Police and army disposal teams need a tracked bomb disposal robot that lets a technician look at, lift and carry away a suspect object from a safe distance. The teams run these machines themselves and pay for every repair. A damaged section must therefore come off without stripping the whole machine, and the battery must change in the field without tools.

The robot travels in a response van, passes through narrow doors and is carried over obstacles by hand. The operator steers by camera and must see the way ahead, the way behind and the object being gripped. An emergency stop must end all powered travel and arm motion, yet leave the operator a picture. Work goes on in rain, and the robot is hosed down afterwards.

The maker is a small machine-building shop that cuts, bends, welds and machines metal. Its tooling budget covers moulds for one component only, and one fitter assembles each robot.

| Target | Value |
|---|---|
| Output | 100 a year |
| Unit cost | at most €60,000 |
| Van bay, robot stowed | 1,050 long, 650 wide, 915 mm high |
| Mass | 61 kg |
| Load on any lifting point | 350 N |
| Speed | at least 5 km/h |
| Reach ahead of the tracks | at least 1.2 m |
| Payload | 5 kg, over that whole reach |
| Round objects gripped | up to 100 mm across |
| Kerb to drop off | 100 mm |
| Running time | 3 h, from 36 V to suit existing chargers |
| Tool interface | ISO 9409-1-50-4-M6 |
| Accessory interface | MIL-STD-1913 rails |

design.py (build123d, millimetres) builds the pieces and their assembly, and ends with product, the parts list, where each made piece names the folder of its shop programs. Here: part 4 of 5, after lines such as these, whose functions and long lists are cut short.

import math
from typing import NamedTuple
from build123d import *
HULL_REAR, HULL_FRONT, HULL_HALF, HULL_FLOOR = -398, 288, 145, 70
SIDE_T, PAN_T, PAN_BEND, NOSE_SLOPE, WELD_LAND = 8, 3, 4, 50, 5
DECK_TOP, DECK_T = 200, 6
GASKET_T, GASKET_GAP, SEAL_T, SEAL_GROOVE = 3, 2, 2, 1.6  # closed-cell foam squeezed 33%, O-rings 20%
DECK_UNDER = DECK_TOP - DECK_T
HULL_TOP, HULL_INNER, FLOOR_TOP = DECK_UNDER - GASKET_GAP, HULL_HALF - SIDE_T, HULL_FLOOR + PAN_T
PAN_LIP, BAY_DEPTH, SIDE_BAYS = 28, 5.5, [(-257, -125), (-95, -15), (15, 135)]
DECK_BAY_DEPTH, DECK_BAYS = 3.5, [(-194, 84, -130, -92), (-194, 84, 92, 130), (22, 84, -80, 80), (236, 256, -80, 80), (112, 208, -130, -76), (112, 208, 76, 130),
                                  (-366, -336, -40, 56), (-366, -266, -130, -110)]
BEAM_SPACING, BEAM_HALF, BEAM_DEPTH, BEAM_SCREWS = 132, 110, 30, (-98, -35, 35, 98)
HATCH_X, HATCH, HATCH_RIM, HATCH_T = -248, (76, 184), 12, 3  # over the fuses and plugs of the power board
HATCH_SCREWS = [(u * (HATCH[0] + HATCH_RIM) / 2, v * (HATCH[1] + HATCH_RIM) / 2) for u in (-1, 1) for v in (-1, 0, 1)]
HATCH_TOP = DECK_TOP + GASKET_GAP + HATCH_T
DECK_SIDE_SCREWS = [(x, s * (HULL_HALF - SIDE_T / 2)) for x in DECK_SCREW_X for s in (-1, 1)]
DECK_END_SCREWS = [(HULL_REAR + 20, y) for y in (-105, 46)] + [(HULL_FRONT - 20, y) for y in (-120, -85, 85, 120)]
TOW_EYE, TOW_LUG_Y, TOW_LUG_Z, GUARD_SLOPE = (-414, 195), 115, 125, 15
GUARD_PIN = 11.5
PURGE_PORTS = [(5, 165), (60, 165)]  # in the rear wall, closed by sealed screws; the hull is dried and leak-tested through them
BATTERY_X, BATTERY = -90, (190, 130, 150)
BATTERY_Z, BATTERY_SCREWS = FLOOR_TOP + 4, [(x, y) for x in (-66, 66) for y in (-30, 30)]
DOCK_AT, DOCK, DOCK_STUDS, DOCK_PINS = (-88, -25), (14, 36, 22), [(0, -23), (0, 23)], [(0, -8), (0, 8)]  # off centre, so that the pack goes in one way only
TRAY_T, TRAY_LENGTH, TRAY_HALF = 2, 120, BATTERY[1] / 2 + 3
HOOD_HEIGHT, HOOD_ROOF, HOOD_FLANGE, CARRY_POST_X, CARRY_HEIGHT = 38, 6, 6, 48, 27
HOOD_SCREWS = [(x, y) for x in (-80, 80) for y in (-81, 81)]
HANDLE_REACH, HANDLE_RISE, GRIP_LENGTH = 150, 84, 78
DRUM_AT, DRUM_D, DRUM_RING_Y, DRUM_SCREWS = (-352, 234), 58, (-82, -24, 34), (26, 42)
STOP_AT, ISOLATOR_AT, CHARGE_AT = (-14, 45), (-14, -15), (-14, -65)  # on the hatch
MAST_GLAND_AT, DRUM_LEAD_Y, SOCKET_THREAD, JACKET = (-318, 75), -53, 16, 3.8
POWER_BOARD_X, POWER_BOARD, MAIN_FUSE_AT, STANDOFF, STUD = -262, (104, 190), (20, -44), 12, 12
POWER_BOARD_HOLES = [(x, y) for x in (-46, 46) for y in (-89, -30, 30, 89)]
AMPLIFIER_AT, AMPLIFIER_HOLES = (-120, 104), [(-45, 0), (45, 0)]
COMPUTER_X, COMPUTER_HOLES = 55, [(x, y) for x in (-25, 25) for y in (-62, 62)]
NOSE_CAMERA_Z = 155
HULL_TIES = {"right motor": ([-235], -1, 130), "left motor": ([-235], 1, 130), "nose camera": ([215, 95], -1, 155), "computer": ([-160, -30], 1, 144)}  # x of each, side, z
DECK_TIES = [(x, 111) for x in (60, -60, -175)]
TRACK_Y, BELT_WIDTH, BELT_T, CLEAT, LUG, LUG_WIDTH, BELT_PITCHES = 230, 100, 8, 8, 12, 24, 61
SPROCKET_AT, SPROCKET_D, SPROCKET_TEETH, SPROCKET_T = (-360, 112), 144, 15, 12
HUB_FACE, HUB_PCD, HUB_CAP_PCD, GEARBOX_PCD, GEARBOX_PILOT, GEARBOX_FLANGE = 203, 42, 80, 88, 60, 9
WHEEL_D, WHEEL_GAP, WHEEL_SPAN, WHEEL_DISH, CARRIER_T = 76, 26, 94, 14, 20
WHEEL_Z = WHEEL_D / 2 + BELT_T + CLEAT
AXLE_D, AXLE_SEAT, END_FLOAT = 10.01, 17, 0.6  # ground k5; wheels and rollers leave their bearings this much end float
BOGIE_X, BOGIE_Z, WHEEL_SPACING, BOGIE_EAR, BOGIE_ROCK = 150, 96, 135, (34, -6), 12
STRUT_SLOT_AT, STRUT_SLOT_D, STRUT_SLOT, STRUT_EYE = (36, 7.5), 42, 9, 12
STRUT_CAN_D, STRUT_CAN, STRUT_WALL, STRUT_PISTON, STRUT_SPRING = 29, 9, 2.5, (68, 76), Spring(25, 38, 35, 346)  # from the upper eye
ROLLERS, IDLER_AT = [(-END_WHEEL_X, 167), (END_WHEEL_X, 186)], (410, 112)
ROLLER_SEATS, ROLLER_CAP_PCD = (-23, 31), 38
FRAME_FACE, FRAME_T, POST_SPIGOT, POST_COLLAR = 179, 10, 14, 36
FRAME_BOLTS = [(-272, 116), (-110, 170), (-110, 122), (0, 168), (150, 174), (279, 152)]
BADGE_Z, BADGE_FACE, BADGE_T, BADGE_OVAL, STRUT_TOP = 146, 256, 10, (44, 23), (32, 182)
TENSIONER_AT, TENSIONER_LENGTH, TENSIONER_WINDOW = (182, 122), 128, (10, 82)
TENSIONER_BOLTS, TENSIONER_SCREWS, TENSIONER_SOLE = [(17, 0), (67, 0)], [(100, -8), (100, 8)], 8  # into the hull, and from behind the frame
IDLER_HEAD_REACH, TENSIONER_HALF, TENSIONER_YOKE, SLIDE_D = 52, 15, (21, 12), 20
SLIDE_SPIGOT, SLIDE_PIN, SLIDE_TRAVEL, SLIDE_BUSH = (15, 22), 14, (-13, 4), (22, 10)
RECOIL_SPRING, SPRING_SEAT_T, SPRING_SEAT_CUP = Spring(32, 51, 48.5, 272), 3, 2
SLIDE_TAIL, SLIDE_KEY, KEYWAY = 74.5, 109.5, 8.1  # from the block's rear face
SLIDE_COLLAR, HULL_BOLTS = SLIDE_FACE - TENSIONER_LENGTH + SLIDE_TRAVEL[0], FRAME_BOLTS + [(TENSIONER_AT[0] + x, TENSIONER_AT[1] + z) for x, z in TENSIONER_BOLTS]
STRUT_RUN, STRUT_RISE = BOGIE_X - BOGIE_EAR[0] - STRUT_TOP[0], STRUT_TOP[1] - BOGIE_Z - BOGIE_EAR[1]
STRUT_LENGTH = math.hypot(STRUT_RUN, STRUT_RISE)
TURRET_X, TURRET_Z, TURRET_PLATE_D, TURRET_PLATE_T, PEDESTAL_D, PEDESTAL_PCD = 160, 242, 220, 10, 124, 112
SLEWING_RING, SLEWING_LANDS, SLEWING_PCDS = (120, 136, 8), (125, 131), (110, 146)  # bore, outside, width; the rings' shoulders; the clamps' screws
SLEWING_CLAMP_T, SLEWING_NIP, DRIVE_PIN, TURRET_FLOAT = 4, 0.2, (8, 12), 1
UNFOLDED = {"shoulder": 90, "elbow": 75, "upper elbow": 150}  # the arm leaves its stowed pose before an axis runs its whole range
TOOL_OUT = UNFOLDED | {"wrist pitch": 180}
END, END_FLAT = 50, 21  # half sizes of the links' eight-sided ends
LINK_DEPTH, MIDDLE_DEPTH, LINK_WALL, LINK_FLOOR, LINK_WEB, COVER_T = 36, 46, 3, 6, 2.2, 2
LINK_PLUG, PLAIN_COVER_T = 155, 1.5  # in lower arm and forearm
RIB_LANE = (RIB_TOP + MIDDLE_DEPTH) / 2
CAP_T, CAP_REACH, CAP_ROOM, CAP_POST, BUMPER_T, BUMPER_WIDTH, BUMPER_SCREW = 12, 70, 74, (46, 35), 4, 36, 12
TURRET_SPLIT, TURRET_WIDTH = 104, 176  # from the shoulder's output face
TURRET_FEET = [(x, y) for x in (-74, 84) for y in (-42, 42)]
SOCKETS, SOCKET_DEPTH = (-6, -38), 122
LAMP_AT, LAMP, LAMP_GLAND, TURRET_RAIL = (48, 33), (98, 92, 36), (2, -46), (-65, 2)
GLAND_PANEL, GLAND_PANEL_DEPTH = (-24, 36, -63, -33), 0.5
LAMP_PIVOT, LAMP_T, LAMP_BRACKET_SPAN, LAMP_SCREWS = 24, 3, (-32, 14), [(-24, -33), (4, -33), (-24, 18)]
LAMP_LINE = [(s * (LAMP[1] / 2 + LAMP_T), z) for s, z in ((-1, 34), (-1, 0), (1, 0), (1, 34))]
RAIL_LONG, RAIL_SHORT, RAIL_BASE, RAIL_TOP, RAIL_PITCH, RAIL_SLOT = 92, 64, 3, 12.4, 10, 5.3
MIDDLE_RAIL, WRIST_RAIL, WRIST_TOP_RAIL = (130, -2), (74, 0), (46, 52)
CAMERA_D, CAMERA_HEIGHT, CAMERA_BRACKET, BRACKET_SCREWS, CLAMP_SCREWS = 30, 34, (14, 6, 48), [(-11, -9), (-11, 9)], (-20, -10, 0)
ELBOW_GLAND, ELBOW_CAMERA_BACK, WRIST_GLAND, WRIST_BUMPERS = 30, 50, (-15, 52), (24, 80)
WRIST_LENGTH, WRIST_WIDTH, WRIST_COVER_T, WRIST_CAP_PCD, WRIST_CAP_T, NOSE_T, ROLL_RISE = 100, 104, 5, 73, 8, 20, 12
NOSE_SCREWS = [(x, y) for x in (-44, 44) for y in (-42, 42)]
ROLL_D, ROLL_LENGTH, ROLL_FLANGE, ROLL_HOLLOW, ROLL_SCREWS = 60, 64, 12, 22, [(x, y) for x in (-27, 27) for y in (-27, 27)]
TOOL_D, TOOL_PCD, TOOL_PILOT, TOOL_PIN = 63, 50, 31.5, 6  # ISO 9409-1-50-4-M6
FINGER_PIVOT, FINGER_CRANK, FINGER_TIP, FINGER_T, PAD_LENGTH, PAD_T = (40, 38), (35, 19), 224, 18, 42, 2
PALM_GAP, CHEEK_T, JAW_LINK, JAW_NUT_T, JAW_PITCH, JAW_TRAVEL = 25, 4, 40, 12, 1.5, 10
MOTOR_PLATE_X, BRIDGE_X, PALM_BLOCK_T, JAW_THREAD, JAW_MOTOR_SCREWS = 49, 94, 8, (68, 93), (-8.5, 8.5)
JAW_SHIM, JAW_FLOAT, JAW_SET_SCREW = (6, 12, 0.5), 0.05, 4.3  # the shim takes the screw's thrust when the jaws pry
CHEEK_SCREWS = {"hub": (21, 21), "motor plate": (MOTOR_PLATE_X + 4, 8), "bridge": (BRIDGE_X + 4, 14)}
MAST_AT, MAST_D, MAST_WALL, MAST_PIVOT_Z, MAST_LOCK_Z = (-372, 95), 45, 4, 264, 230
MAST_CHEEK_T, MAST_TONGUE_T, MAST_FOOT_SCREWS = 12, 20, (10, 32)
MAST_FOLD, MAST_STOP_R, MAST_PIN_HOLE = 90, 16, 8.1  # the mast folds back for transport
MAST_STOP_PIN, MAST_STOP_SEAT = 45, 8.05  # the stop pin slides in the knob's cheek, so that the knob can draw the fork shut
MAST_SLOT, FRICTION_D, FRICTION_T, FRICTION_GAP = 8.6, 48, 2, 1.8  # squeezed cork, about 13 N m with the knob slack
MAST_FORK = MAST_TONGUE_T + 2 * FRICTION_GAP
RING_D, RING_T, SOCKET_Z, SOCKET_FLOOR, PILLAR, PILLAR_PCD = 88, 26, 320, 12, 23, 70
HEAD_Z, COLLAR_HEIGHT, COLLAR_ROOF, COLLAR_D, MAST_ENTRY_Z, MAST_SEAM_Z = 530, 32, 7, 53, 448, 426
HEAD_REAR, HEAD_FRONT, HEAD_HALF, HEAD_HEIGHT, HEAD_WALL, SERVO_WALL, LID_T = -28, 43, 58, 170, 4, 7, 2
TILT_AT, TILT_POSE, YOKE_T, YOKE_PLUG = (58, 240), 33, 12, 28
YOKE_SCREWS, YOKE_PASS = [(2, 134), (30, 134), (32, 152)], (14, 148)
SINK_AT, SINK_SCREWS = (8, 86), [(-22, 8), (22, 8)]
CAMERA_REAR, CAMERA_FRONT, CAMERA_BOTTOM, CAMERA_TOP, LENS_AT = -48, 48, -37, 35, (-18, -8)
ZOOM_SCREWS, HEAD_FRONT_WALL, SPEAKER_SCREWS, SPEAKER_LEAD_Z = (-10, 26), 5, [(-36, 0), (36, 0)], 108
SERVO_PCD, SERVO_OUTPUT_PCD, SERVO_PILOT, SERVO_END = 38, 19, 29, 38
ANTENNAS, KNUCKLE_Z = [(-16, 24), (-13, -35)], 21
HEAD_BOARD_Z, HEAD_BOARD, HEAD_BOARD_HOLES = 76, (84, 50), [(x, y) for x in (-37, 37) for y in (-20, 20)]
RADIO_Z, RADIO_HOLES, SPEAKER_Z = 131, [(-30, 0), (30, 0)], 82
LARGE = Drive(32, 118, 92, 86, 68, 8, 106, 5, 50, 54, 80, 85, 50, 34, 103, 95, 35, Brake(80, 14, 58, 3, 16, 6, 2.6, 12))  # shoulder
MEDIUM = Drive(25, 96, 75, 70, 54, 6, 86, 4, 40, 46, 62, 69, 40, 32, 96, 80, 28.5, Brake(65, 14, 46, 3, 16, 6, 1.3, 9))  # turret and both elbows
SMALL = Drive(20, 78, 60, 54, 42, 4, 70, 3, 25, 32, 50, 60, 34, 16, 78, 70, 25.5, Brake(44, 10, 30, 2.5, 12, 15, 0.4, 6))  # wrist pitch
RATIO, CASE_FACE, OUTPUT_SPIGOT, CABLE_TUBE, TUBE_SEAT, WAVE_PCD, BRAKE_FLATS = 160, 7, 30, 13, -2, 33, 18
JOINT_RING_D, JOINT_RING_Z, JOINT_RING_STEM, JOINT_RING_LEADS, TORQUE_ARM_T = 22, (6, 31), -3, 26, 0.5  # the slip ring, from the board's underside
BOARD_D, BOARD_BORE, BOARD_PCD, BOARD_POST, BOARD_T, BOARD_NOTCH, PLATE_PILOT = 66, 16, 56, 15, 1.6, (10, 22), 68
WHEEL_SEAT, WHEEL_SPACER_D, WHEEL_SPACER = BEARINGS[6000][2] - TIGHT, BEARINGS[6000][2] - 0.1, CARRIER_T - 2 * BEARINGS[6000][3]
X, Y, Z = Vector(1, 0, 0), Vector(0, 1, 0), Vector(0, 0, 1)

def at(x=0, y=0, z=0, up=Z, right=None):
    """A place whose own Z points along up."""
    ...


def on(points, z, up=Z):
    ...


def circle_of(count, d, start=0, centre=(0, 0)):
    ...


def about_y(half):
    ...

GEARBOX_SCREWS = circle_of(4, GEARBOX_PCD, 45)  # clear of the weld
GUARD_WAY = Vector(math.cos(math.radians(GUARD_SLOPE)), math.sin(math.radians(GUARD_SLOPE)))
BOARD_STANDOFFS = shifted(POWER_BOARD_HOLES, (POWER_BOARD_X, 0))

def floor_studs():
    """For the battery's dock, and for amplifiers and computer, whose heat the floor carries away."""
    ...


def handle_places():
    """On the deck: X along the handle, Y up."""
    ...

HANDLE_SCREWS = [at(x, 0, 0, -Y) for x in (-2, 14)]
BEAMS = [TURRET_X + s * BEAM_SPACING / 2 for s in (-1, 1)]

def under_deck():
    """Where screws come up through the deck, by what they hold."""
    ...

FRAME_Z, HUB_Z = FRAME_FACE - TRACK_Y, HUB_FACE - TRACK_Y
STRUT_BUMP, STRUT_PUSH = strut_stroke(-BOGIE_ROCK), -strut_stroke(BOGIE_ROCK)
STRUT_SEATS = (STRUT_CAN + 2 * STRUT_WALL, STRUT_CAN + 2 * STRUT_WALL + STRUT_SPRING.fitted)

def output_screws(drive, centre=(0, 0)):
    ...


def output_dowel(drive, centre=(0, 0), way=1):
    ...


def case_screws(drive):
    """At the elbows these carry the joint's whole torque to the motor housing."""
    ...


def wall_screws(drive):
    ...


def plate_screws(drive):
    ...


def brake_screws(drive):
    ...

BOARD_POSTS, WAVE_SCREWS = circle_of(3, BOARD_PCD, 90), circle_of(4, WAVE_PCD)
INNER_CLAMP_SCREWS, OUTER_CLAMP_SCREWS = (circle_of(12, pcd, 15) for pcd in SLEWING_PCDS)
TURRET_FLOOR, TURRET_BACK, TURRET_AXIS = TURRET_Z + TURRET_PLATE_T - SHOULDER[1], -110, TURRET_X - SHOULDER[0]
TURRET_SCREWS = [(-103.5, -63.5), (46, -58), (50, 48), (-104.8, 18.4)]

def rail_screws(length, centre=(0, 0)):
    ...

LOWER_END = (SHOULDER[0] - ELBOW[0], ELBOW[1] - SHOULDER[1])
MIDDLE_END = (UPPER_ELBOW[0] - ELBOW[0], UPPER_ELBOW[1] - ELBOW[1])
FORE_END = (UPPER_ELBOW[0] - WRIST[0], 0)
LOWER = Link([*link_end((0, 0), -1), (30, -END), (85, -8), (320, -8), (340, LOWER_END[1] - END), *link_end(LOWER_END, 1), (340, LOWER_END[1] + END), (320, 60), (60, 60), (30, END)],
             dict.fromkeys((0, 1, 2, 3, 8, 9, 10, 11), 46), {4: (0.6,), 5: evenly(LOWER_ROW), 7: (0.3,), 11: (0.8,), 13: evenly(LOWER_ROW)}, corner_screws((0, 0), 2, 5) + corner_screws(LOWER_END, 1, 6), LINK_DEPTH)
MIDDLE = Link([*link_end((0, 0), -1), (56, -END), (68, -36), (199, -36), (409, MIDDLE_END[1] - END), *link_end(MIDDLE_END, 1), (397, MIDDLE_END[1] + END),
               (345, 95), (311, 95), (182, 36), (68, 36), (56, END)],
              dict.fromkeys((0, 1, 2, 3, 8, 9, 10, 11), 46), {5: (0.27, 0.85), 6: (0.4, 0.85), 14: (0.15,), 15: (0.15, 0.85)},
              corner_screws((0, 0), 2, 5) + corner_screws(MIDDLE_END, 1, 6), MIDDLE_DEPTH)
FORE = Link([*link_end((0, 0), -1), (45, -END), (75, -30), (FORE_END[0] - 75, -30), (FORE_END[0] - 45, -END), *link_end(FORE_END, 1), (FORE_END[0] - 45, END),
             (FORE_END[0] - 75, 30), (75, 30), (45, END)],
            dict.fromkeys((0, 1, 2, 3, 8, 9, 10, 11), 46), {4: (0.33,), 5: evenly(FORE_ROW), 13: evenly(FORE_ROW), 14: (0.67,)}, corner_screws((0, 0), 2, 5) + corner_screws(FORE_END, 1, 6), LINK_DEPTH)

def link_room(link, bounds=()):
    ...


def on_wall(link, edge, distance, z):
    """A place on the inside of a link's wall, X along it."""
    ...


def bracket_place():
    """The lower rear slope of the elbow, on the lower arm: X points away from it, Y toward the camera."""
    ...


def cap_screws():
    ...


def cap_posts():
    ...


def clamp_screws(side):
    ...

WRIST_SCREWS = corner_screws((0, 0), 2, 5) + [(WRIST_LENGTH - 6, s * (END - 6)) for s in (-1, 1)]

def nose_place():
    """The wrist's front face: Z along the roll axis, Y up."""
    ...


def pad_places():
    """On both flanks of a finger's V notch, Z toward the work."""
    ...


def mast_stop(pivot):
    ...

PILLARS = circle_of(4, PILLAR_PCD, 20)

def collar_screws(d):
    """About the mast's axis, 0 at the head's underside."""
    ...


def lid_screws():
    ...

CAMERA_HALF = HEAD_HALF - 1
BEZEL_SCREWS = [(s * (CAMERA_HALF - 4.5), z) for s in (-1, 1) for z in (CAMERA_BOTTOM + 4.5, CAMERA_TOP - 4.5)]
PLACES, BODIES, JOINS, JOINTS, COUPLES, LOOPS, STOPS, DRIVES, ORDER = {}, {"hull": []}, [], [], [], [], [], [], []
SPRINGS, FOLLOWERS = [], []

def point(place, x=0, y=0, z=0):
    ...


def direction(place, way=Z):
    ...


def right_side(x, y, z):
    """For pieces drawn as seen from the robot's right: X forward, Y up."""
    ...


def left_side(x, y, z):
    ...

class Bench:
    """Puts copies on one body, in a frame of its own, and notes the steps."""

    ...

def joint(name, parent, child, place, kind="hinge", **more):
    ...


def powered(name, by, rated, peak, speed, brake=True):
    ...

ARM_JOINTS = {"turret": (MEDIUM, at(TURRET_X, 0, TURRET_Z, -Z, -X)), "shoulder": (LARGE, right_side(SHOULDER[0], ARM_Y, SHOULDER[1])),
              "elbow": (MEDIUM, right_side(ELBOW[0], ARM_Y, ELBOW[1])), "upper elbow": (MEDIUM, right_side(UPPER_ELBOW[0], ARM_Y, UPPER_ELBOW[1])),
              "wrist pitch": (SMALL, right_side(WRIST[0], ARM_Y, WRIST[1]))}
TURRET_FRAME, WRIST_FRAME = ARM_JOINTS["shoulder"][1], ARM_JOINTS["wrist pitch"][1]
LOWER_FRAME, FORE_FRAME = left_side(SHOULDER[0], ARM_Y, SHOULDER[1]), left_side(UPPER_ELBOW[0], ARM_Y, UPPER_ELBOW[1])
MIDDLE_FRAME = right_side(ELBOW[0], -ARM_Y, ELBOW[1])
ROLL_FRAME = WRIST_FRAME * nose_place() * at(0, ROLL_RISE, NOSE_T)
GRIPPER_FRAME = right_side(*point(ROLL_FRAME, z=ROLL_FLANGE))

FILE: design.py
HATCH_FRAME, DOCK_FRAME = at(HATCH_X, 0, HATCH_TOP), at(BATTERY_X + DOCK_AT[0], DOCK_AT[1], FLOOR_TOP)
HEAD_FRAME = at(*MAST_AT, HEAD_Z)
CAMERA_FRAME = HEAD_FRAME * Pos(TILT_AT[0], 0, TILT_AT[1]) * Rot(0, TILT_POSE, 0)
ELBOW_RAIL_FRAME = LOWER_FRAME * bracket_place() * at(*CAMERA_BRACKET, Y, -X)  # its camera looks at the gripper once the arm is unfolded
WRIST_RAIL_FRAME = WRIST_FRAME * at(WRIST_TOP_RAIL[0], END, WRIST_TOP_RAIL[1], Y)
WIRED, TIES, GLANDS = {}, {}, {}  # what the harnesses refer to
OUTER_WHEELS = {}


def tie_mounts(bench, name, places, holder):
    TIES[name] = list(zip(bench.each("Tie mount", places, 10, glue=holder), [bench.frame * place for place in places]))


def gland(bench, name, place, piece="Cable gland"):
    GLANDS[name] = (bench.each(piece, [place], 12)[0], bench.frame * place)

def joint_drive(name, case_body, output_body, rated, peak, speed):
    """One arm joint. Its motor is built first, with the shaft's end on the press's anvil, and then slid into the reducer."""
    (drive, frame), spins = ARM_JOINTS[name], f"{name} rotor"
    b, motor, shell, end = (Bench(case_body, frame) for _ in range(4))
    n, holding = drive.size, drive.holding
    wave = motor.put(f"Wave generator {n}", body=spins)
    shaft = motor.put(f"Rotor shaft {n}", body=spins)
    motor.screws("Cap", 3, 8, on(WAVE_SCREWS, drive.gear - 3), spins)
    housing = shell.put(f"Motor housing {n}")
    JOINS.append([shell.bearing(6805, at(z=drive.gear + 3), Z, housing, spins, travel=90), shaft, "press"])
    motor.take(f"{name} motor housing", shell, travel=110)
    motor.put("Rotor spacer", at(z=drive.gear + 10), travel=90, body=spins)
    stator = motor.put(f"Stator {n}", travel=90, glue=housing)
    rotor = motor.put(f"Rotor {n}", travel=90, body=spins, glue=shaft)
    JOINS.append([motor.bearing(6804, at(z=drive.housing_end - 2), Z, None, spins), shaft, "press"])
    end.put("Lead bush", at(0, -drive.lead_r, drive.brake), glue=end.put(f"End plate {n}"))
    motor.take(f"{name} end plate", end)
    motor.screws("Cap", 3, 10, on(plate_screws(drive), drive.housing_end + 3.5))
    _, output = b.unit({f"Circular spline {n}": case_body, f"Flexspline {n}": output_body})
    if name != "turret":  # pressed while the cup is still empty, with the anvil inside it behind the flange
        b.each("Joint dowel", on(output_dowel(drive), 5, -Z), body=output_body, press=output)
    b.take(f"{name} motor", motor)
    b.screws("Cap", drive.case_screw, drive.case_screw_length, on(case_screws(drive), drive.gear + 2 * drive.case_screw - drive.case_screw_length, -Z))
    brake, _ = b.unit({f"Brake magnet {n}": case_body, f"Brake disc {n}": spins}, at(z=drive.brake))
    b.screws("Cap", holding.screw, holding.screw_length, on(brake_screws(drive), drive.brake + holding.t - 3))
    b.put("Encoder ring", at(z=drive.board), body=spins, glue=shaft)
    b.each("Short board post" if drive.post_foot else "Board post", on(BOARD_POSTS, drive.brake + drive.post_foot))
    board = b.put("Joint board", at(z=drive.board))
    b.screws("Button", 3, 5, on(BOARD_POSTS[:-1], drive.board + BOARD_T))
    b.each("Board post", on(BOARD_POSTS[-1:], drive.board + BOARD_T))
    cable_way = b.put(f"Cable tube {n}", travel=150, body=output_body, glue=output)
    b.put("Output encoder ring", at(z=drive.board), body=output_body, glue=cable_way)
    ring, stem = b.unit({"Joint slip ring case": case_body, "Joint slip ring rotor": output_body}, at(z=drive.board))
    JOINS.append([stem, cable_way, "glue"])
    last, = b.screws("Button", 3, 5, on(BOARD_POSTS[-1:], drive.board + BOARD_T + BOARD_POST + TORQUE_ARM_T))
    WIRED[name] = {"board": board, "stator": stator, "brake": brake, "ring": ring, "stem": stem, "last": last}
    joint(spins, case_body, spins, frame * at(z=drive.gear))
    COUPLES.append({"follows": spins, "drive": name, "ratio": -RATIO, "between": [wave, output], "unit": True})
    powered(name, [stator, rotor], rated, peak, speed)
    return b


def bolt_output(bench, drive, centre=(0, 0)):
    bench.screws("Cap", drive.output_screw, LINK_FLOOR + 10, on(output_screws(drive, centre), LINK_FLOOR))


def bolt_case(bench, drive, face=1):
    bench.screws("Sunk", drive.case_screw, 16, on(wall_screws(drive), face, -Z))


def fit_rail(bench, place, length=RAIL_SHORT):
    b = bench.view(bench.frame * place)
    rail = b.put("Short rail" if length == RAIL_SHORT else "Long rail")
    b.screws("Button", 4, 8, on(rail_screws(length), RAIL_BASE))
    return rail


def fit_camera(bench, frame, back=0):
    b = bench.view(frame)
    rail = fit_rail(b, Location())
    clamp = b.put("Camera clamp", way=X, travel=70, clamp=rail)
    b.put("Arm camera", at(-back, 0, CAMERA_HEIGHT, X), X, 75 + back, clamp=clamp)
    b.screws("Cap", 3, 35, clamp_screws(-1))
    b.each("Nut M3", clamp_screws(1), 8)


def fit_bumper(bench, centre, z, way):
    b = bench.view(bench.frame * at(*centre, z, Z * way, X * way))
    b.put("End bumper", way=X, travel=45)
    b.screws("Button", 3, 8, [at(END + BUMPER_T, y, 0, X) for y in (-BUMPER_SCREW, BUMPER_SCREW)])


def build_hull(main):
    pan = main.put("Belly pan")
    main.each("Standoff", on(BOARD_STANDOFFS, HULL_FLOOR), way=-Z, crimp=pan)  # standoffs, studs and nuts are clinched: the sheet flows into their undercut
    main.each("Clinch stud", on(floor_studs(), HULL_FLOOR), way=-Z, press=pan)
    sides = {-1: main.put("Right hull side", right_side(0, -HULL_INNER, 0), -Y, weld=pan),  # TIG fillet all round
             1: main.put("Left hull side", right_side(0, HULL_HALF, 0), Y, weld=pan)}
    for y in (-TOW_LUG_Y, TOW_LUG_Y):
        main.put("Tow lug", left_side(HULL_REAR, y - SIDE_T / 2, TOW_LUG_Z), -X, weld=pan)
    tray = main.put("Battery tray", at(BATTERY_X, 0, FLOOR_TOP, Z, Y), travel=150, weld=pan)
    for spot in DECK_END_SCREWS:  # seats, threads and these holes are cut in the welded hull
        main.put("Clinch nut", at(*spot, HULL_TOP - PAN_T, -Z), [Z * -10, X * math.copysign(30, -spot[0]), Z * 40], press=pan)
    main.each("Clinch nut", [at(HULL_REAR + PAN_T, y, z, X) for y, z in PURGE_PORTS], press=pan)
    main.sealed_screws("Button", 4, 8, [at(HULL_REAR, y, z, -X) for y, z in PURGE_PORTS])
    for s, name in ((-1, "right"), (1, "left")):
        b = main.view(at(SPROCKET_AT[0], s * TRACK_Y, SPROCKET_AT[1], Y * s))
        drive = Bench("hull", b.frame)
        unit = drive.unit({"Track motor": "hull", "Track hub": f"{name} sprocket"})
        drive.put("Gearbox seal", at(z=HULL_HALF - TRACK_Y + SEAL_GROOVE / 2), -Z, 150)
        b.take(f"{name} track drive", drive, travel=150)
        b.screws("Cap", 6, 16, on(GEARBOX_SCREWS, HULL_HALF + GEARBOX_FLANGE - TRACK_Y))
        joint(f"{name} track", "hull", f"{name} sprocket", at(*b.frame.position, Y))
        powered(f"{name} track", unit, 18, 50, 1200)  # 5.7 km/h, which the amplifiers don't exceed
        b = main.view(at(AMPLIFIER_AT[0], s * AMPLIFIER_AT[1], FLOOR_TOP))
        b.put("Track amplifier", travel=130)
        b.each("Nut M3", on(AMPLIFIER_HOLES, 3), 130)
    b = main.view(at(COMPUTER_X, 0, FLOOR_TOP))
    b.put("Computer", travel=130)
    b.each("Nut M3", on(COMPUTER_HOLES, 3), 130)
    b = main.view(at(POWER_BOARD_X, 0, HULL_FLOOR + STANDOFF))
    b.put("Power board", travel=130)
    b.screws("Button", 3, 6, on(POWER_BOARD_HOLES, BOARD_T))
    nose = Bench("hull", at(HULL_FRONT - PAN_T, 0, NOSE_CAMERA_Z, X))
    nose.put("Nose camera")
    nose.put("Nose seal", at(z=-SEAL_GROOVE / 2))
    main.take("nose camera", nose, [X * -40, Z * 80])
    main.sealed_screws("Button", 3, 10, [at(HULL_FRONT, y, NOSE_CAMERA_Z, X) for y in (-19, 19)])
    for name, (row, s, z) in HULL_TIES.items():
        tie_mounts(main, name, [at(x, s * (HULL_INNER + BAY_DEPTH * any(a < x < b for a, b in SIDE_BAYS)), z, Y * -s) for x in row], sides[s])
    main.put("Battery pad", at(BATTERY_X, 0, FLOOR_TOP + TRAY_T), travel=130, glue=tray)
    b = main.view(DOCK_FRAME)
    b.put("Battery dock", travel=130)
    b.each("Nut M3", on(DOCK_STUDS, 3), 130)


def build_arm_base():
    """Turret drive, pedestal, turret plate and turret body."""
    base = joint_drive("turret", "hull", "turret", 135, 229, 30)
    base.put("Pedestal", way=-Z)
    bolt_case(base, MEDIUM, SLEWING_NIP)
    base.unit({"Slewing ring inner": "hull", "Slewing ring outer": "turret"}, way=-Z)
    base.put("Slewing clamp", at(up=-Z), -Z)
    base.screws("Sunk", 4, 12, on(INNER_CLAMP_SCREWS, -SLEWING_CLAMP_T, -Z))
    base.put("Pedestal seal", at(z=TURRET_Z - DECK_TOP - SEAL_GROOVE / 2), travel=100)
    b = base.view(at(TURRET_X, 0, TURRET_Z), "turret")
    b.put("Turret plate")
    b.each("Drive pin", on(output_screws(MEDIUM), 0))
    base.put("Slewing housing", travel=170, body="turret")
    base.screws("Cap", 4, 20, on(OUTER_CLAMP_SCREWS, SLEWING_RING[2] + SLEWING_CLAMP_T), "turret")
    t = b.view(TURRET_FRAME)
    body = t.put("Turret body", way=Y)
    b.screws("Cap", 6, 20, on(TURRET_FEET, 0, -Z))
    tie_mounts(t, "turret", [at(TURRET_BACK + 3, -24, 88, X, Z)], body)
    joint("turret", "hull", "turret", b.frame, range=[-112.5, 112.5], after=UNFOLDED)
    return base


def build_deck(main):
    deck, below = Bench("hull"), under_deck()
    plate = deck.put("Deck", at(z=DECK_UNDER))
    for x in BEAMS:
        deck.put("Deck beam", at(x - SIDE_T / 2, 0, DECK_UNDER, X), -Z)
        deck.sealed_screws("Button", 4, 14, on([(x, y) for y in BEAM_SCREWS], DECK_TOP))
    tie_mounts(deck, "bus", on(DECK_TIES, DECK_UNDER + DECK_BAY_DEPTH, -Z), plate)
    for place in handle_places():
        b = deck.view(place)
        b.put("Lifting handle", way=Y)
        b.sealed_screws("Cap", 6, 16, [screw * at(z=DECK_T) for screw in HANDLE_SCREWS])
        b.each("Handle grip", [at(HANDLE_REACH, HANDLE_RISE, 0, X)])
        b.screws("Cap", 8, 30, [at(HANDLE_REACH + 15, HANDLE_RISE, 0, X)])
    drum = Bench("hull")
    drum.put("Rear camera", right_side(DRUM_AT[0], 0, DRUM_AT[1]))
    for y in DRUM_RING_Y:  # from either end, so that none passes the lead
        drum.put("Drum ring", right_side(DRUM_AT[0], y + SIDE_T / 2, DRUM_AT[1]), Y * math.copysign(1, y - DRUM_LEAD_Y), 80)
    drum.screws("Set", 4, 10, [at(DRUM_AT[0] - DRUM_D / 2 - 10, y, DRUM_AT[1], -X) for y in DRUM_RING_Y])
    deck.take("rear camera", drum)
    deck.sealed_screws("Cap", 4, 14, on(below["drum"], DECK_UNDER, -Z))
    for s in (-1, 1):
        cheek = deck.put("Mast cheek", right_side(MAST_AT[0], MAST_AT[1] + (s * (MAST_FORK + MAST_CHEEK_T) + MAST_CHEEK_T) / 2, DECK_TOP))
        deck.put("Friction disc", right_side(MAST_AT[0], MAST_AT[1] + (s * (MAST_FORK - FRICTION_T) + FRICTION_T) / 2, MAST_PIVOT_Z), glue=cheek)
    deck.sealed_screws("Cap", 6, 16, on(below["mast"], DECK_UNDER, -Z))
    gland(deck, "deck", at(*MAST_GLAND_AT, DECK_TOP), "Long cable gland")
    gland(deck, "drum", at(DRUM_AT[0], DRUM_LEAD_Y, DECK_UNDER, -Z), "Long cable gland")
    deck.take("arm base", build_arm_base(), travel=110)
    deck.sealed_screws("Cap", 6, 16, on(below["pedestal"], DECK_UNDER, -Z))
    main.put("Deck gasket", at(z=HULL_TOP))
    main.each("Gasket stop", on(DECK_SIDE_SCREWS + DECK_END_SCREWS, HULL_TOP), 10)
    main.take("deck", deck, travel=120)
    main.screws("Button", 4, 16, on(DECK_SIDE_SCREWS + DECK_END_SCREWS, DECK_TOP), clear=14)
    for s, side in ((-1, "Right"), (1, "Left")):
        b = main.view(at(TOW_EYE[0], s * HULL_HALF, TOW_EYE[1], Y * s, Vector(GUARD_WAY.X, 0, GUARD_WAY.Y)))
        b.put("Joint dowel", at(-GUARD_PIN, 0, -6), press=f"{side} hull side-1")
        b.put("Camera guard")
        b.screws("Sunk", 8, 16, [at(z=SIDE_T)])


def close_hull(main):
    """The leads of arm, mast and rear camera are plugged in through the hatch. The battery lifts out by its handle once the arm is raised."""
    hatch = Bench("hull", HATCH_FRAME)
    hatch.put("Hatch", at(z=-HATCH_T))
    for piece, spot in (("Stop button", STOP_AT), ("Main switch", ISOLATOR_AT), ("Charge socket", CHARGE_AT)):
        hatch.put(piece, at(*spot))
    hatch.each("Switch nut", on([STOP_AT, ISOLATOR_AT], -HATCH_T, -Z), 45)
    hatch.each("Socket nut", on([CHARGE_AT], -HATCH_T, -Z))
    b = main.view(at(HATCH_X, 0, DECK_TOP))
    b.put("Hatch gasket", travel=20)
    b.each("Gasket stop", on(HATCH_SCREWS, 0), 10)
    b.take("hatch", hatch, [Z * 70, X * 90])
    b.screws("Button", 4, 12, on(HATCH_SCREWS, GASKET_GAP + HATCH_T))

    hood = Bench("hull", at(BATTERY_X, 0, DECK_TOP))
    shell = hood.put("Battery hood")
    posts = [hood.put("Carry post", at(x, 0, HOOD_HEIGHT, X)) for x in (-CARRY_POST_X, CARRY_POST_X)]
    hood.sealed_screws("Button", 4, 14, on([(x, y) for x in (-CARRY_POST_X, CARRY_POST_X) for y in (-10, 10)], HOOD_HEIGHT - HOOD_ROOF, -Z))
    bar = hood.put("Carry bar", at(0, 0, HOOD_HEIGHT + CARRY_HEIGHT, X), X, 130)
    JOINS.extend([bar, post, "glue"] for post in posts)  # retaining compound
    hood.put("Hood seal", at(z=GASKET_GAP - GASKET_T), -Z, glue=shell)
    hood.put("Battery", at(z=BATTERY_Z - DECK_TOP), -Z)
    hood.sealed_screws("Button", 4, 20, on(BATTERY_SCREWS, HOOD_HEIGHT))
    main.take("battery", hood, travel=140)
    b = main.view(hood.frame)
    b.each("Sealing washer M4", on(HOOD_SCREWS, HOOD_FLANGE), 10)
    b.each("Hood screw", on(HOOD_SCREWS, HOOD_FLANGE + 1))


def fit_wheel(bench):
    wheel = bench.put("Wheel", travel=45)
    bench.screws("Button", 5, 16, [at(z=WHEEL_SPAN / 2 - WHEEL_DISH)])
    return wheel


def twin_wheel(bench, name, carrier, centre):
    """A live axle pressed through two bearings in the carrier, with its inner wheel. The outer wheel follows the belt."""
    b = bench.view(bench.frame * at(*centre))
    rings = [b.bearing(6000, at(z=-WHEEL_SPACER / 2, up=-Z), -Z, carrier, name)]
    b.put("Bearing spacer")
    b.put("Inner spacer", body=name)
    rings.append(b.bearing(6000, at(z=WHEEL_SPACER / 2), Z, carrier, name))
    end, out = X * math.copysign(1, centre[0]), Z * math.copysign(1, direction(b.frame)[1] * b.frame.position.Y)
    b.screws("Set", 3, 5, [at(*(end * (WHEEL_SPACER_D / 2 + 5)), end)])
    axle = b.put("Wheel axle", body=name)
    JOINS.extend([axle, ring, "press"] for ring in rings)
    OUTER_WHEELS[name] = b.frame * at(up=out)
    joint(name, bench.body, name, at(*b.frame.position, Y))
    return name, fit_wheel(b.view(b.frame * at(up=-out), name))


def fit_recoil_spring(bench, side, slide):
    """Spring and seats drop into the tensioner's window. The screw is left 8 mm back until the belt is on, and then run in to the spring's fitted length."""
    front = SLIDE_TAIL - SPRING_SEAT_T
    rear, pack = front - RECOIL_SPRING.fitted, Bench("hull", bench.frame)
    spring = pack.put("Recoil spring", at(rear))
    pack.each("Spring seat", [at(rear, 0, 0, X)], way=-Z)
    pack.each("Spring seat", [at(front, 0, 0, -X)], body=slide, way=-Z)
    bench.take(f"{side} recoil spring", pack, [X * -2.5, Z * 60])
    bench.screws("Set", 12, 35, [at(rear - SPRING_SEAT_T + SPRING_SEAT_CUP - 35, 0, 0, -X)])
    bench.each("Nut M12", [at(up=-X)], 20)
    SPRINGS.append({"copy": spring, "from": ["hull", point(bench.frame, rear)], "to": [slide, point(bench.frame, front)]})


def build_track(main, s, side):
    def outward(x, z, upright=True):
        return at(x, s * TRACK_Y, z, Y * s, X * -s if upright else X)

    def bolt_post(b):
        b.each("Post washer", [at(z=FRAME_Z - FRAME_T, up=-Z)])
        b.screws("Cap", 8, 16, [at(z=FRAME_Z - FRAME_T - 4, up=-Z)])

    pod, wheels = Bench("hull"), []
    frame = pod.put("Track frame", right_side(0, s * (FRAME_FACE - FRAME_T / 2) + FRAME_T / 2, 0))
    pod.each("Frame spacer", [outward(*p) for p in HULL_BOLTS], way=-Z, press=frame)
    for end, centre in zip(("rear", "front"), ROLLERS):
        name, b = f"{side} {end} roller", pod.view(outward(*centre))
        b.put("Roller axle")
        bolt_post(b)
        spool = Bench(name, b.frame)
        roller = spool.put("Top roller")
        for z, way in zip(ROLLER_SEATS, (-Z, Z)):
            spool.bearing(6000, at(z=z), way, roller, "hull")
        spool.put("Roller cap", at(z=ROLLER_SEATS[1] + 8))
        spool.screws("Button", 3, 10, on(circle_of(3, ROLLER_CAP_PCD, 30), ROLLER_SEATS[1] + 8 + COVER_T))
        b.take(name, spool, travel=100)
        b.put("Axle washer", at(z=ROLLER_SEATS[1] + 8 + END_FLOAT))
        b.screws("Button", 5, 10, [at(z=ROLLER_SEATS[1] + 9 + END_FLOAT)])
        joint(name, "hull", name, at(*b.frame.position, Y))
        wheels.append((name, roller))

    b, recoil = pod.view(outward(*TENSIONER_AT, upright=False)), f"{side} idler slide"
    idler, rise = Bench(recoil, right_side(IDLER_AT[0], s * TRACK_Y, IDLER_AT[1])), TENSIONER_AT[1] - IDLER_AT[1]
    head = idler.put("Idler head")
    slide = idler.put("Idler slide", at(-IDLER_HEAD_REACH, rise, 0, -X), -X, press=head)
    idler.screws("Button", 4, 8, [at(SLIDE_PIN - IDLER_HEAD_REACH, rise, v * CARRIER_T / 2, Z * v) for v in (-1, 1)])
    wheels.append(twin_wheel(idler, f"{side} idler", head, (0, 0)))
    tensioner = Bench("hull", b.frame)
    block = tensioner.put("Tensioner block")
    tensioner.each("Slide bush", [at(x, 0, 0, X) for x in (TENSIONER_WINDOW[1], TENSIONER_LENGTH - SLIDE_BUSH[1])], 60, press=block)
    tensioner.take(f"{side} idler", idler, X, 100)
    key, = tensioner.each("Slide key", [at(SLIDE_KEY, -TENSIONER_HALF, 0, Y)], 50, recoil, press=slide)
    joint(recoil, "hull", recoil, b.frame * at(SLIDE_KEY, 0, 0, X), "slide", range=list(SLIDE_TRAVEL), holds_by="load")
    STOPS.extend({"joint": recoil, "at": end, "between": [part, block]} for end, part in zip(SLIDE_TRAVEL, (slide, key)))
    b.take(f"{side} tensioner", tensioner)
    b.screws("Cap", 6, 20, on(TENSIONER_SCREWS, FRAME_Z - FRAME_T, -Z))
    for piece, spot in (("Bogie post", (BOGIE_X, BOGIE_Z)), ("Badge post", STRUT_TOP)):
        for centre in about_y([spot]):
            b = pod.view(outward(*centre))
            b.put(piece)
            bolt_post(b)
    main.take(f"{side} track frame", pod, Y * s)
    main.each("Washer M6", [outward(*p) * at(z=FRAME_Z) for p in FRAME_BOLTS])
    main.screws("Cap", 6, 45, [outward(*p) * at(z=FRAME_Z + 3) for p in FRAME_BOLTS])
    main.view(tensioner.frame).screws("Cap", 6, 50, on(TENSIONER_BOLTS, FRAME_Z + TENSIONER_SOLE))
    fit_recoil_spring(main.view(tensioner.frame), side, recoil)

    for end, way in (("rear", -1), ("front", 1)):
        name, b = f"{side} {end} bogie", main.view(outward(way * BOGIE_X, BOGIE_Z))
        rocker = Bench(name, b.frame)
        bogie = rocker.put("Bogie")
        rocker.put("Bogie bush", press=bogie)
        for k, x in enumerate((-WHEEL_SPACING / 2, WHEEL_SPACING / 2), 1):
            wheels.append(twin_wheel(rocker, f"{side} {end} wheel {k}", bogie, (x, WHEEL_Z - BOGIE_Z)))
        strut = rocker.view(at(way * STRUT_TOP[0], s * TRACK_Y, STRUT_TOP[1], Y * s, Vector(way * STRUT_RUN, 0, -STRUT_RISE).normalized()))
        can, rod, plunger, spring = strut.unit({"Strut body": f"{name} strut", "Strut rod": f"{name} rod", "Strut plunger": f"{name} plunger", "Strut spring": f"{name} strut"}, way=-X, travel=30)
        strut.put("Strut pin", at(STRUT_LENGTH, 0, -CARRIER_T / 2), press=bogie)
        b.take(name, rocker, travel=100)
        b.each("Large washer", [at(z=CARRIER_T / 2 + 0.1)])
        b.screws("Button", 6, 14, [at(z=CARRIER_T / 2 + 2.1)])
        joint(name, "hull", name, at(*b.frame.position, Y * way), range=[-BOGIE_ROCK, BOGIE_ROCK], holds_by="load")
        STOPS.extend({"joint": name, "at": rock, "between": [can, rod]} for rock in (-BOGIE_ROCK, BOGIE_ROCK))
        joint(f"{name} strut", "hull", f"{name} strut", strut.frame)
        joint(f"{name} rod", f"{name} strut", f"{name} rod", strut.frame * at(STRUT_PISTON[0], 0, 0, X), "slide")
        joint(f"{name} plunger", f"{name} strut", f"{name} plunger", strut.frame * at(STRUT_SEATS[0], 0, 0, X), "slide", range=[0, STRUT_BUMP])
        FOLLOWERS.append({"joint": f"{name} plunger", "between": [plunger, rod], "toward": -1})
        SPRINGS.append({"copy": spring, "from": [f"{name} plunger", point(strut.frame, STRUT_SEATS[0])], "to": [f"{name} strut", point(strut.frame, STRUT_SEATS[1])]})
        LOOPS.append({"between": [f"{name} rod", name], "at": point(strut.frame, STRUT_LENGTH), "axis": [0, 1, 0]})
    b, posts = main.view(outward(0, BADGE_Z)), [(v * STRUT_TOP[0], STRUT_TOP[1] - BADGE_Z) for v in (-1, 1)]
    b.each("Badge spacer", on(posts, STRUT_EYE / 2))
    badge = b.put("Badge plate", at(z=BADGE_FACE - BADGE_T - TRACK_Y))
    b.screws("Sunk", 4, 14, on(posts, BADGE_FACE - 3 - TRACK_Y))
    b.put("Oval plate", at(z=BADGE_FACE - 3 - TRACK_Y), glue=badge)

    b = main.view(outward(*SPROCKET_AT, upright=False), f"{side} sprocket")
    b.put("Inner drum")
    sprocket = b.put("Sprocket")
    b.screws("Cap", 6, 35, on(circle_of(6, HUB_PCD), 0))
    liner, cord, belt = (main.copy(piece, right_side(0, s * TRACK_Y, 0)) for piece in ("Belt liner", "Belt cord", "Track belt"))
    JOINS.extend([belt, insert, "overmould"] for insert in (liner, cord))
    for part in (liner, cord, belt):  # as one, slid on from the side with the idler run back and lifted over the top rollers
        main.steps.append({"put": [part], "in_place": "wound"})
    for name, _ in wheels:
        if name in OUTER_WHEELS:
            fit_wheel(main.view(OUTER_WHEELS[name], name))
    b.put("Outer drum")
    b.put("Hub cap")
    b.screws("Cap", 5, 50, on(circle_of(3, HUB_CAP_PCD, 90), WHEEL_SPAN / 2 - 2))
    COUPLES.extend({"follows": name, "drive": f"{side} track", "between": [wheel, sprocket], "belt": liner} for name, wheel in wheels)


def cheek_screws(which, s):
    x, y = CHEEK_SCREWS[which]
    return on([(x, -y), (x, y)], s * (PALM_GAP / 2 + CHEEK_T), Z * s)


def build_gripper():
    g, half, (x, y) = Bench("gripper", GRIPPER_FRAME), PALM_GAP / 2, FINGER_CRANK

    def cheek(s):
        name = g.put("Palm cheek", at(z=s * half, up=Z * s), Z * s)
        g.screws("Button", 3, 8, cheek_screws("motor plate", s))
        g.screws("Sunk", 4, 10, cheek_screws("bridge", s))
        return name

    g.put("Motor plate")
    motor = g.unit({"Jaw motor": "gripper", "Jaw motor shaft": "jaw screw"}, at(MOTOR_PLATE_X, 0, 0, X), -X)
    g.screws("Cap", 2.5, 8, [at(MOTOR_PLATE_X + PALM_BLOCK_T - 3, v, 0, X) for v in JAW_MOTOR_SCREWS])
    g.put("Jaw shim", at(MOTOR_PLATE_X + PALM_BLOCK_T, 0, 0, X), X)
    screw = g.put("Jaw screw", at(up=X), X, body="jaw screw")
    g.screws("Set", 4, 5, [at(MOTOR_PLATE_X + PALM_BLOCK_T + JAW_SET_SCREW, 0, 7.5)], "jaw screw")
    nut = g.put("Jaw nut", at(x + JAW_LINK), X, body="jaw nut")
    g.unit({"Thrust washer": "jaw screw", "Thrust cage": "gripper"}, at(JAW_THREAD[1], 0, 0, X), X)
    bridge = Bench("gripper", GRIPPER_FRAME)
    bridge.put("Screw bush", at(BRIDGE_X + 3, 0, 0, X), -X, press=bridge.put("Palm bridge"))
    g.take("palm bridge", bridge, X)
    far, pins = cheek(-1), []
    for s, name in ((1, "upper"), (-1, "lower")):
        b, finger, link = g.view(GRIPPER_FRAME * at(up=Z * s)), f"{name} finger", f"{name} jaw link"
        b.put("Jaw link", at(x, y, -s * (FINGER_T / 2 + 0.25), Z * -s), Y, 50, link)
        pins.append(b.put("Finger pin", at(*FINGER_PIVOT, -16), Z * s, press=far))
        jaw = b.put("Finger", way=Z * s, body=finger)
        for place in pad_places():
            b.put("Finger pad", place, Z * s, body=finger, glue=jaw)
        b.put("Link pin", at(x, y, -12), Z * s, body=finger, press=jaw)
        b.put("Link pin", at(x + JAW_LINK, y, -12), Z * s, body="jaw nut", press=nut)
        b.put("Jaw link", at(x, y, s * (FINGER_T / 2 + 0.25), Z * s), Z * s, body=link)
        joint(finger, "gripper", finger, b.frame * at(*FINGER_PIVOT))
        joint(link, "jaw nut", link, b.frame * at(x + JAW_LINK, y))
        LOOPS.append({"between": [link, finger], "at": point(b.frame, x, y), "axis": [0, 1, 0]})
    near = cheek(1)
    JOINS.extend([pin, near, "press"] for pin in pins)
    joint("grip", "gripper", "jaw screw", GRIPPER_FRAME * at(MOTOR_PLATE_X, 0, 0, -X), range=[0, 360 * JAW_TRAVEL / JAW_PITCH], after=TOOL_OUT)
    joint("jaw nut", "gripper", "jaw nut", GRIPPER_FRAME * at(x + JAW_LINK, 0, 0, X), "slide")
    COUPLES.append({"follows": "jaw nut", "drive": "grip", "ratio": JAW_PITCH / 360, "between": [nut, screw]})
    powered("grip", motor, 3, 3.8, 360, brake=False)  # 190 N at the pads; the screw locks itself
    return g


def build_wrist():
    w = Bench("wrist", WRIST_FRAME)
    w.put("Wrist housing")
    w.take("wrist pitch drive", joint_drive("wrist pitch", "wrist", "forearm", 34, 64, 40), travel=120)
    bolt_case(w, SMALL)
    gland(w, "wrist", at(WRIST_GLAND[0], END, WRIST_GLAND[1], Y))
    for z in WRIST_BUMPERS:
        fit_bumper(w, (0, 0), z, -1)
    fit_camera(w, WRIST_RAIL_FRAME)
    n = w.view(WRIST_FRAME * nose_place())
    n.put("Wrist nose")
    n.screws("Cap", 4, 20, on(NOSE_SCREWS, NOSE_T - 5.5))
    roll = Bench("wrist", ROLL_FRAME)
    powered("wrist roll", roll.unit({"Roll actuator": "wrist", "Roll flange": "gripper"}), 11, 28, 90)
    roll.unit({"Slip ring case": "wrist", "Slip ring rotor": "gripper"}, at(z=-ROLL_LENGTH), -Z)
    JOINS.append(["Slip ring rotor-1", "Roll flange-1", "glue"])
    roll.screws("Cap", 2.5, 6, on([(-9.5, 0), (9.5, 0)], -ROLL_LENGTH - 2, -Z))
    n.take("roll drive", roll)
    w.view(ROLL_FRAME).screws("Cap", 4, 12, on(ROLL_SCREWS, 4))
    g = w.view(GRIPPER_FRAME, "gripper")
    g.put("Jaw motor seal", at(-3.5, 0, 0, X), X)
    g.put("Gripper hub", way=X)
    g.view(ROLL_FRAME).screws("Cap", 6, 12, on(circle_of(4, TOOL_PCD, 45), ROLL_FLANGE + 6))
    g.take("gripper", build_gripper(), X, 100)
    g.screws("Button", 4, 12, cheek_screws("hub", -1) + cheek_screws("hub", 1))
    joint("wrist roll", "wrist", "gripper", ROLL_FRAME, after=TOOL_OUT)
    return w

def build_arm(main):
    t = main.view(TURRET_FRAME, "turret")
    t.take("shoulder drive", joint_drive("shoulder", "turret", "lower arm", 250, 484, 20), travel=120)
    bolt_case(t, LARGE)
    lower = Bench("lower arm", LOWER_FRAME)
    link = lower.put("Lower arm")
    tie_mounts(lower, "lower arm", [at(x, LOWER_END[1], LINK_WEB) for x in (110, 200, 290)], link)
    fit_bumper(lower, LOWER_END, LINK_DEPTH / 2, 1)
    gland(lower, "elbow", at(LOWER_END[0] - ELBOW_GLAND, LOWER_END[1] - END, 15, -Y), "Long cable gland")
    b = lower.view(LOWER_FRAME * bracket_place())
    b.put("Camera bracket", way=X)
    b.screws("Cap", 4, 14, [at(8, y, z, X) for y, z in BRACKET_SCREWS])
    fit_camera(lower, ELBOW_RAIL_FRAME, ELBOW_CAMERA_BACK)
    main.take("lower arm", lower, [Y * 7, Z * 200])
    lower = main.view(LOWER_FRAME, "lower arm")
    bolt_output(lower, LARGE)

    cover = Bench("turret", TURRET_FRAME)
    cover.put("Turret cover")
    cover.each("Accessory socket", [at(TURRET_BACK, y, SOCKET_DEPTH, -X) for y in SOCKETS])
    gland(cover, "lamp", at(*LAMP_GLAND, TURRET_WIDTH - GLAND_PANEL_DEPTH))
    fit_rail(cover, at(*TURRET_RAIL, TURRET_WIDTH))
    b = cover.view(TURRET_FRAME * at(*LAMP_AT, TURRET_WIDTH))
    b.put("Lamp bracket")
    b.screws("Button", 4, 8, on(LAMP_SCREWS, LAMP_T))
    t.take("turret cover", cover, [Z * 8, Vector(-18, 0, 11), Z * 38, Vector(-34, 30, 60)])
    t.screws("Cap", 4, 80, on(TURRET_SCREWS, TURRET_WIDTH))
    b = t.view(b.frame)
    b.put("Lamp", at(z=LAMP_PIVOT))
    b.screws("Button", 6, 12, [at(0, y, LAMP_PIVOT, Y * math.copysign(1, y)) for y, _ in LAMP_LINE[1:3]])

    middle = Bench("middle arm", MIDDLE_FRAME)
    link = middle.put("Middle arm")
    tie_mounts(middle, "middle arm", [on_wall(MIDDLE, *spot, RIB_LANE) for spot in ((5, 56), (6, 50), (6, 170))], link)
    for name, centre, other, turn in (("elbow", (0, 0), "lower arm", 120), ("upper elbow", MIDDLE_END, "forearm", 0)):
        drive = joint_drive(name, "middle arm", other, 135, 229, 25)
        guard = drive.view(drive.frame * Rot(0, 0, turn))
        guard.put("Barrel guard", way=-Z, travel=110)
        guard.screws("Button", 4, 12, on(wall_screws(MEDIUM)[:2], 4, -Z))
        middle.take(f"{name} drive", drive, -Z)
        middle.screws("Cap", 5, 20, on(circle_of(8, MEDIUM.rear_pcd, 0, centre), LINK_FLOOR))
    main.take("middle arm", middle, [Y * -10, Z * 200])
    bolt_output(lower, MEDIUM, LOWER_END)

    fore = main.view(FORE_FRAME, "forearm")
    link = fore.put("Forearm")
    bolt_output(fore, MEDIUM)
    tie_mounts(fore, "forearm", [at(x, 0, LINK_WEB) for x in (110, 225, 340)], link)
    main.take("wrist", build_wrist(), [Y * -8, Z * 200])
    bolt_output(fore, SMALL, FORE_END)

    for b, link, piece in ((lower, LOWER, "Lower arm cover"), (fore, FORE, "Forearm cover")):
        b.put(piece, at(z=LINK_DEPTH), [Z * 4, Y * 70, Z * 40])
        b.screws("Button", 3, 8, on(link_room(link)[1], LINK_DEPTH + PLAIN_COVER_T))
    cover = Bench("middle arm", MIDDLE_FRAME * at(z=MIDDLE_DEPTH))
    cover.each("Clinch nut", on(rail_screws(RAIL_LONG, MIDDLE_RAIL) + cap_posts(), 0, -Z), press=cover.put("Middle arm cover"))
    fit_rail(cover, at(*MIDDLE_RAIL, COVER_T), RAIL_LONG)
    middle = main.view(MIDDLE_FRAME, "middle arm")
    middle.take("middle arm cover", cover, [Z * 8, Y * 30, Z * 60])
    middle.screws("Button", 3, 8, on(link_room(MIDDLE)[1][:-len(MIDDLE.corner_screws)], MIDDLE_DEPTH + COVER_T))
    for centre, way in (((0, 0), -1), (MIDDLE_END, 1)):
        b = middle.view(MIDDLE_FRAME * at(*centre, MIDDLE_DEPTH + COVER_T, Z, X * way))
        b.put("Ribbed cap", way=[Z * 4, Y * 20 * way, Z * 50])
        b.screws("Button", 3, 20, on(cap_screws()[:2], CAP_T))
        b.screws("Cap", 4, 12, on(cap_screws()[2:], CAP_T - 4))
        fit_bumper(middle, centre, MIDDLE_DEPTH / 2, way)
    for centre, way in (((0, 0), -1), (FORE_END, 1)):
        fit_bumper(fore, centre, LINK_DEPTH / 2, way)

    w = main.view(WRIST_FRAME * at(z=WRIST_WIDTH), "wrist")
    w.put("Wrist cover")
    w.screws("Button", 3, 10, on(WRIST_SCREWS, WRIST_COVER_T))
    w.put("Wrist cap", at(z=WRIST_COVER_T))
    w.screws("Cap", 3, 12, on(circle_of(6, WRIST_CAP_PCD, 30), WRIST_COVER_T + WRIST_CAP_T))
    fit_rail(w, at(*WRIST_RAIL, WRIST_COVER_T))

    for name, parent, child, axis, span in (("shoulder", "turret", "lower arm", Y, [0, 190]), ("elbow", "lower arm", "middle arm", -Y, [0, 180]),
                                            ("upper elbow", "middle arm", "forearm", Y, [0, 200]), ("wrist pitch", "forearm", "wrist", -Y, [0, 270])):
        joint(name, parent, child, at(*ARM_JOINTS[name][1].position, axis), range=span,
              after={other: angle for other, angle in UNFOLDED.items() if other != name})


def fit_servo(bench, name, place, output_body, way):
    """place: the wall's outer face, Z outward."""
    powered(name, bench.unit({"Head servo": bench.body, "Head servo output": output_body}, place * at(z=1, up=-Z), way), 2, 4, 60, brake=False)
    bench.screws("Sunk", 3, 12, [place * p for p in on(circle_of(4, SERVO_PCD, 45), 0)])


def build_mast(main):
    camera = Bench("camera", CAMERA_FRAME)
    housing = camera.put("Camera housing")
    camera.put("Tilt bush", at(0, 3 - CAMERA_HALF, 0, -Y), -Y, press=housing)
    fit_servo(camera, "tilt", at(0, CAMERA_HALF, 0, Y), "head", [Y * -10, X * 100])
    camera.put("Zoom camera", way=X, travel=90)
    camera.screws("Button", 3, 8, [at(x, LENS_AT[0], CAMERA_BOTTOM, -Z) for x in ZOOM_SCREWS])
    left = camera.view(HEAD_FRAME * right_side(0, HEAD_HALF, 0), "head")
    arm = left.put("Left yoke arm", way=-Z)
    left.screws("Button", 3, 8, on(circle_of(4, SERVO_OUTPUT_PCD, 45 - TILT_POSE, TILT_AT), -3, -Z))

    head, front = Bench("head", HEAD_FRAME), HEAD_FRONT - HEAD_FRONT_WALL
    head.each("Lead bush", [at(HEAD_FRONT, 0, SPEAKER_LEAD_Z, X), at(YOKE_PASS[0], HEAD_HALF, YOKE_PASS[1], Y)], glue=head.put("Head box"))
    fit_servo(head, "pan", at(up=-Z), "mast", [Z * 10, X * -80])
    head.put("Mast collar", way=-Z, body="mast")
    head.screws("Cap", 3, 12, on(circle_of(4, SERVO_OUTPUT_PCD, 45), -COLLAR_ROOF, -Z), "mast")
    for piece, spot in zip(("Video antenna", "Data antenna"), ANTENNAS):
        head.put(piece, at(*spot, HEAD_HEIGHT))
    head.each("Nut M8", on(ANTENNAS, HEAD_HEIGHT - HEAD_WALL, -Z), 15)
    b = head.view(HEAD_FRAME * at(front, 0, RADIO_Z, -X, -Y))
    b.put("Radio", travel=80)
    b.screws("Button", 3, 8, on(RADIO_HOLES, 3))
    b = head.view(HEAD_FRAME * at(front, 0, HEAD_BOARD_Z, -X, -Y))
    b.each("Board post", on(HEAD_BOARD_HOLES, 0))
    b.put("Head board", at(z=BOARD_POST))
    b.screws("Button", 3, 6, on(HEAD_BOARD_HOLES, BOARD_POST + BOARD_T))
    b = head.view(HEAD_FRAME * at(HEAD_FRONT, 0, SPEAKER_Z, X))
    b.put("Speaker")
    b.screws("Button", 3, 8, on(SPEAKER_SCREWS, 4))
    head.take("mast camera", camera, Y)
    head.view(left.frame).screws("Cap", 3, 12, on(YOKE_SCREWS, 4 - YOKE_T, -Z))
    right = Bench("head", HEAD_FRAME * right_side(0, -HEAD_HALF, 0))
    right.put("Tilt pin", at(*TILT_AT, -6), -Z, press=right.put("Right yoke arm"))
    head.take("right yoke arm", right, -Y)
    head.view(right.frame).screws("Cap", 3, 12, on(YOKE_SCREWS, YOKE_T - 4))
    for s, place in ((-1, right_side), (1, left_side)):
        b = head.view(HEAD_FRAME * place(SINK_AT[0], s * HEAD_HALF, SINK_AT[1]))
        b.put("Heat sink")
        b.screws("Cap", 3, 12, on(SINK_SCREWS, 8))

    mast = Bench("mast", at(*MAST_AT, SOCKET_Z))
    hinge = mast.put("Mast hinge", right_side(0, 0, MAST_PIVOT_Z - SOCKET_Z))
    mast.put("Mast socket")
    mast.screws("Cap", 6, 25, on([(-12, 0), (12, 0)], SOCKET_FLOOR))
    mast.each("Mast pillar", on(PILLARS, RING_T))
    mast.put("Mast clamp", at(z=RING_T + PILLAR))
    mast.screws("Cap", 5, 55, on(PILLARS, 2 * RING_T + PILLAR - 6))
    top = mast.view(HEAD_FRAME)
    top.put("Mast tube", travel=80)
    mast.screws("Cap", 6, 25, [at(*(way * (MAST_D / 2 + 25) + Z * (1.5 * RING_T + PILLAR)), way) for way in (-Y, X)])
    gland(top, "mast", at(-MAST_D / 2, 0, MAST_ENTRY_Z - HEAD_Z, -X))
    top.take("head", head)
    top.screws("Button", 4, 8, collar_screws(COLLAR_D))
    main.take("mast", mast, travel=100)
    b, half = main.view(right_side(*MAST_AT, 0)), MAST_FORK / 2 + MAST_CHEEK_T
    b.put("Mast knob", at(0, MAST_PIVOT_Z, half), -X)
    pivot, = b.screws("Cap", 8, 60, [at(0, MAST_PIVOT_Z, -half, -Z)])
    stop, = b.each("Mast stop pin", on(mast_stop(MAST_PIVOT_Z), MAST_STOP_PIN - half, -Z), 50)
    JOINS.extend([pin, "Mast cheek-2", "glue"] for pin in (pivot, stop))  # medium-strength retaining compound, in the left cheek only; it keeps the pivot from turning with the knob
    lock = b.put("Mast lock pin", at(0, MAST_LOCK_Z, -half, -Z), -Z, body="mast lock")
    joint("mast lock", "hull", "mast lock", b.frame * at(0, MAST_LOCK_Z, -half, -Z), "slide", range=[0, 60], comes_out=True)
    joint("mast fold", "hull", "mast", b.frame * at(0, MAST_PIVOT_Z), range=[0, MAST_FOLD], after={"mast lock": 60}, holds_by=[lock, hinge])
    STOPS.extend({"joint": "mast fold", "at": angle, "between": [hinge, stop]} for angle in (0, MAST_FOLD))

    b = main.view(HEAD_FRAME * at(HEAD_REAR, 0, 0, -X, -Y), "head")
    b.put("Head lid")
    b.screws("Button", 3, 8, on(lid_screws(), LID_T))
    main.view(left.frame, "head").each("Yoke plug", [at(*TILT_AT, -YOKE_T - 6, -Z)], press=arm)
    bezel = Bench("camera", CAMERA_FRAME * at(CAMERA_FRONT))
    bezel.put("Window", at(0.5, *LENS_AT, X), -X, glue=bezel.put("Camera bezel"))
    b = main.view(bezel.frame, "camera")
    b.take("camera bezel", bezel, X)
    b.screws("Cap", 3, 10, [at(5, y, z, X) for y, z in BEZEL_SCREWS], clear=25)
    joint("pan", "mast", "head", HEAD_FRAME, range=[-178, 178])
    joint("tilt", "head", "camera", at(*CAMERA_FRAME.position, -Y), range=[-20, 90])


robot = Bench("hull", steps=ORDER)
build_hull(robot)
build_deck(robot)
build_track(robot, -1, "right")
build_track(robot, 1, "left")
build_mast(robot)
close_hull(robot)
build_arm(robot)  # the screwed covers and flanges of arm and head are sealed with a film of non-setting compound


# 36 V battery, 40 A: dock, main switch, 35 A fuse F1 on the power board (harness Battery). The computer shares 26 A between tracks and arm.
#   DRIVES, 36 V: behind the DC contactor K1. Its coil, the precharge and the amplifiers' torque-off inputs hang on ENABLE, which passes through
#   the stop button (Stop) and a switch that the computer's watchdog holds shut (RUN). With RUN low the rail must bleed down, or K1 is welded (SENSE);
#   the computer then raises RUN, waits for the precharge and closes K1 (CLOSE).
#     Track amplifiers, 12 A each and limited to 15 A from the supply, 15 A fuses F4, F5 (Track supply, Track CAN).
#       Each runs its motor, brake and encoder (Track motor), and gives the 33 A of the peak torque up to a third of the speed.
#     VM, 36 V 10 A, 10 A fuse F2: down the arm's bus with CAN, from board to board through a slip ring in each hollow joint (Ring leads).
#     All pitch joints lifting 5 kg from full reach at full speed take 9 A with their brakes.
#       Five joint boards: motor bridge, brake output behind a 0.75 A fuse (Motor leads), optical motor encoder, magnetic output encoder.
#       2 A fuse on the wrist's board: roll actuator with its brake, and jaw motor behind the slip ring, each with driver and encoder (Wrist, Gripper).
#   Three 12 V converters of 5 A behind the 5 A fuse F3; they stay on at a stop.
#     +12V_HULL, 3 A fuse F6: computer 1.25 A, both drive cameras 0.75 A and the contactor's coil 0.25 A.
#     +12V, 3 A fuse F7 (arm's bus): arm cameras 0.35 A; lamp 0.85 A and accessory sockets, each behind a 1 A fuse on the shoulder's board.
#     +12V_MAST, 3 A fuse F8 (Mast): head board 2.2 A with pan and tilt bridges; zoom camera behind a 1 A fuse, radio and speaker behind 1.5 A.
#   Charge socket, 42 V 4 A: through a diode and 5 A fuse F9, with the main switch on (Charge). It also raises the arm off a flat pack.
# CAN runs as a twisted pair. Each video channel has its own coax, which goes from slip ring to slip ring past the joint boards. Every gland closes on one round jacket.
BUS_WIRES = {"VM": ("AWG20 red PTFE", 3.4), "GND": ("AWG20 black PTFE", 3.4), "+12V": ("AWG22 orange PTFE", 2)}
LIGHT_WIRES = {"VM": ("AWG24 red silicone", 2), "GND": ("AWG24 black silicone", 2), "+12V": ("AWG24 orange silicone", 2.2), "STOP": ("AWG24 brown silicone",),
               "RUN": ("AWG26 brown silicone",), "CLOSE": ("AWG26 blue silicone",), "SENSE": ("AWG26 white silicone",)}
CAMERA_WIRES = {"GND": ("AWG24 black PTFE", 0.5), "+12V": ("AWG24 orange PTFE", 0.5)}
CAN_WIRES = {"CANH": ("AWG26 yellow silicone",), "CANL": ("AWG26 green silicone",)}  # in leads that are twisted as a whole
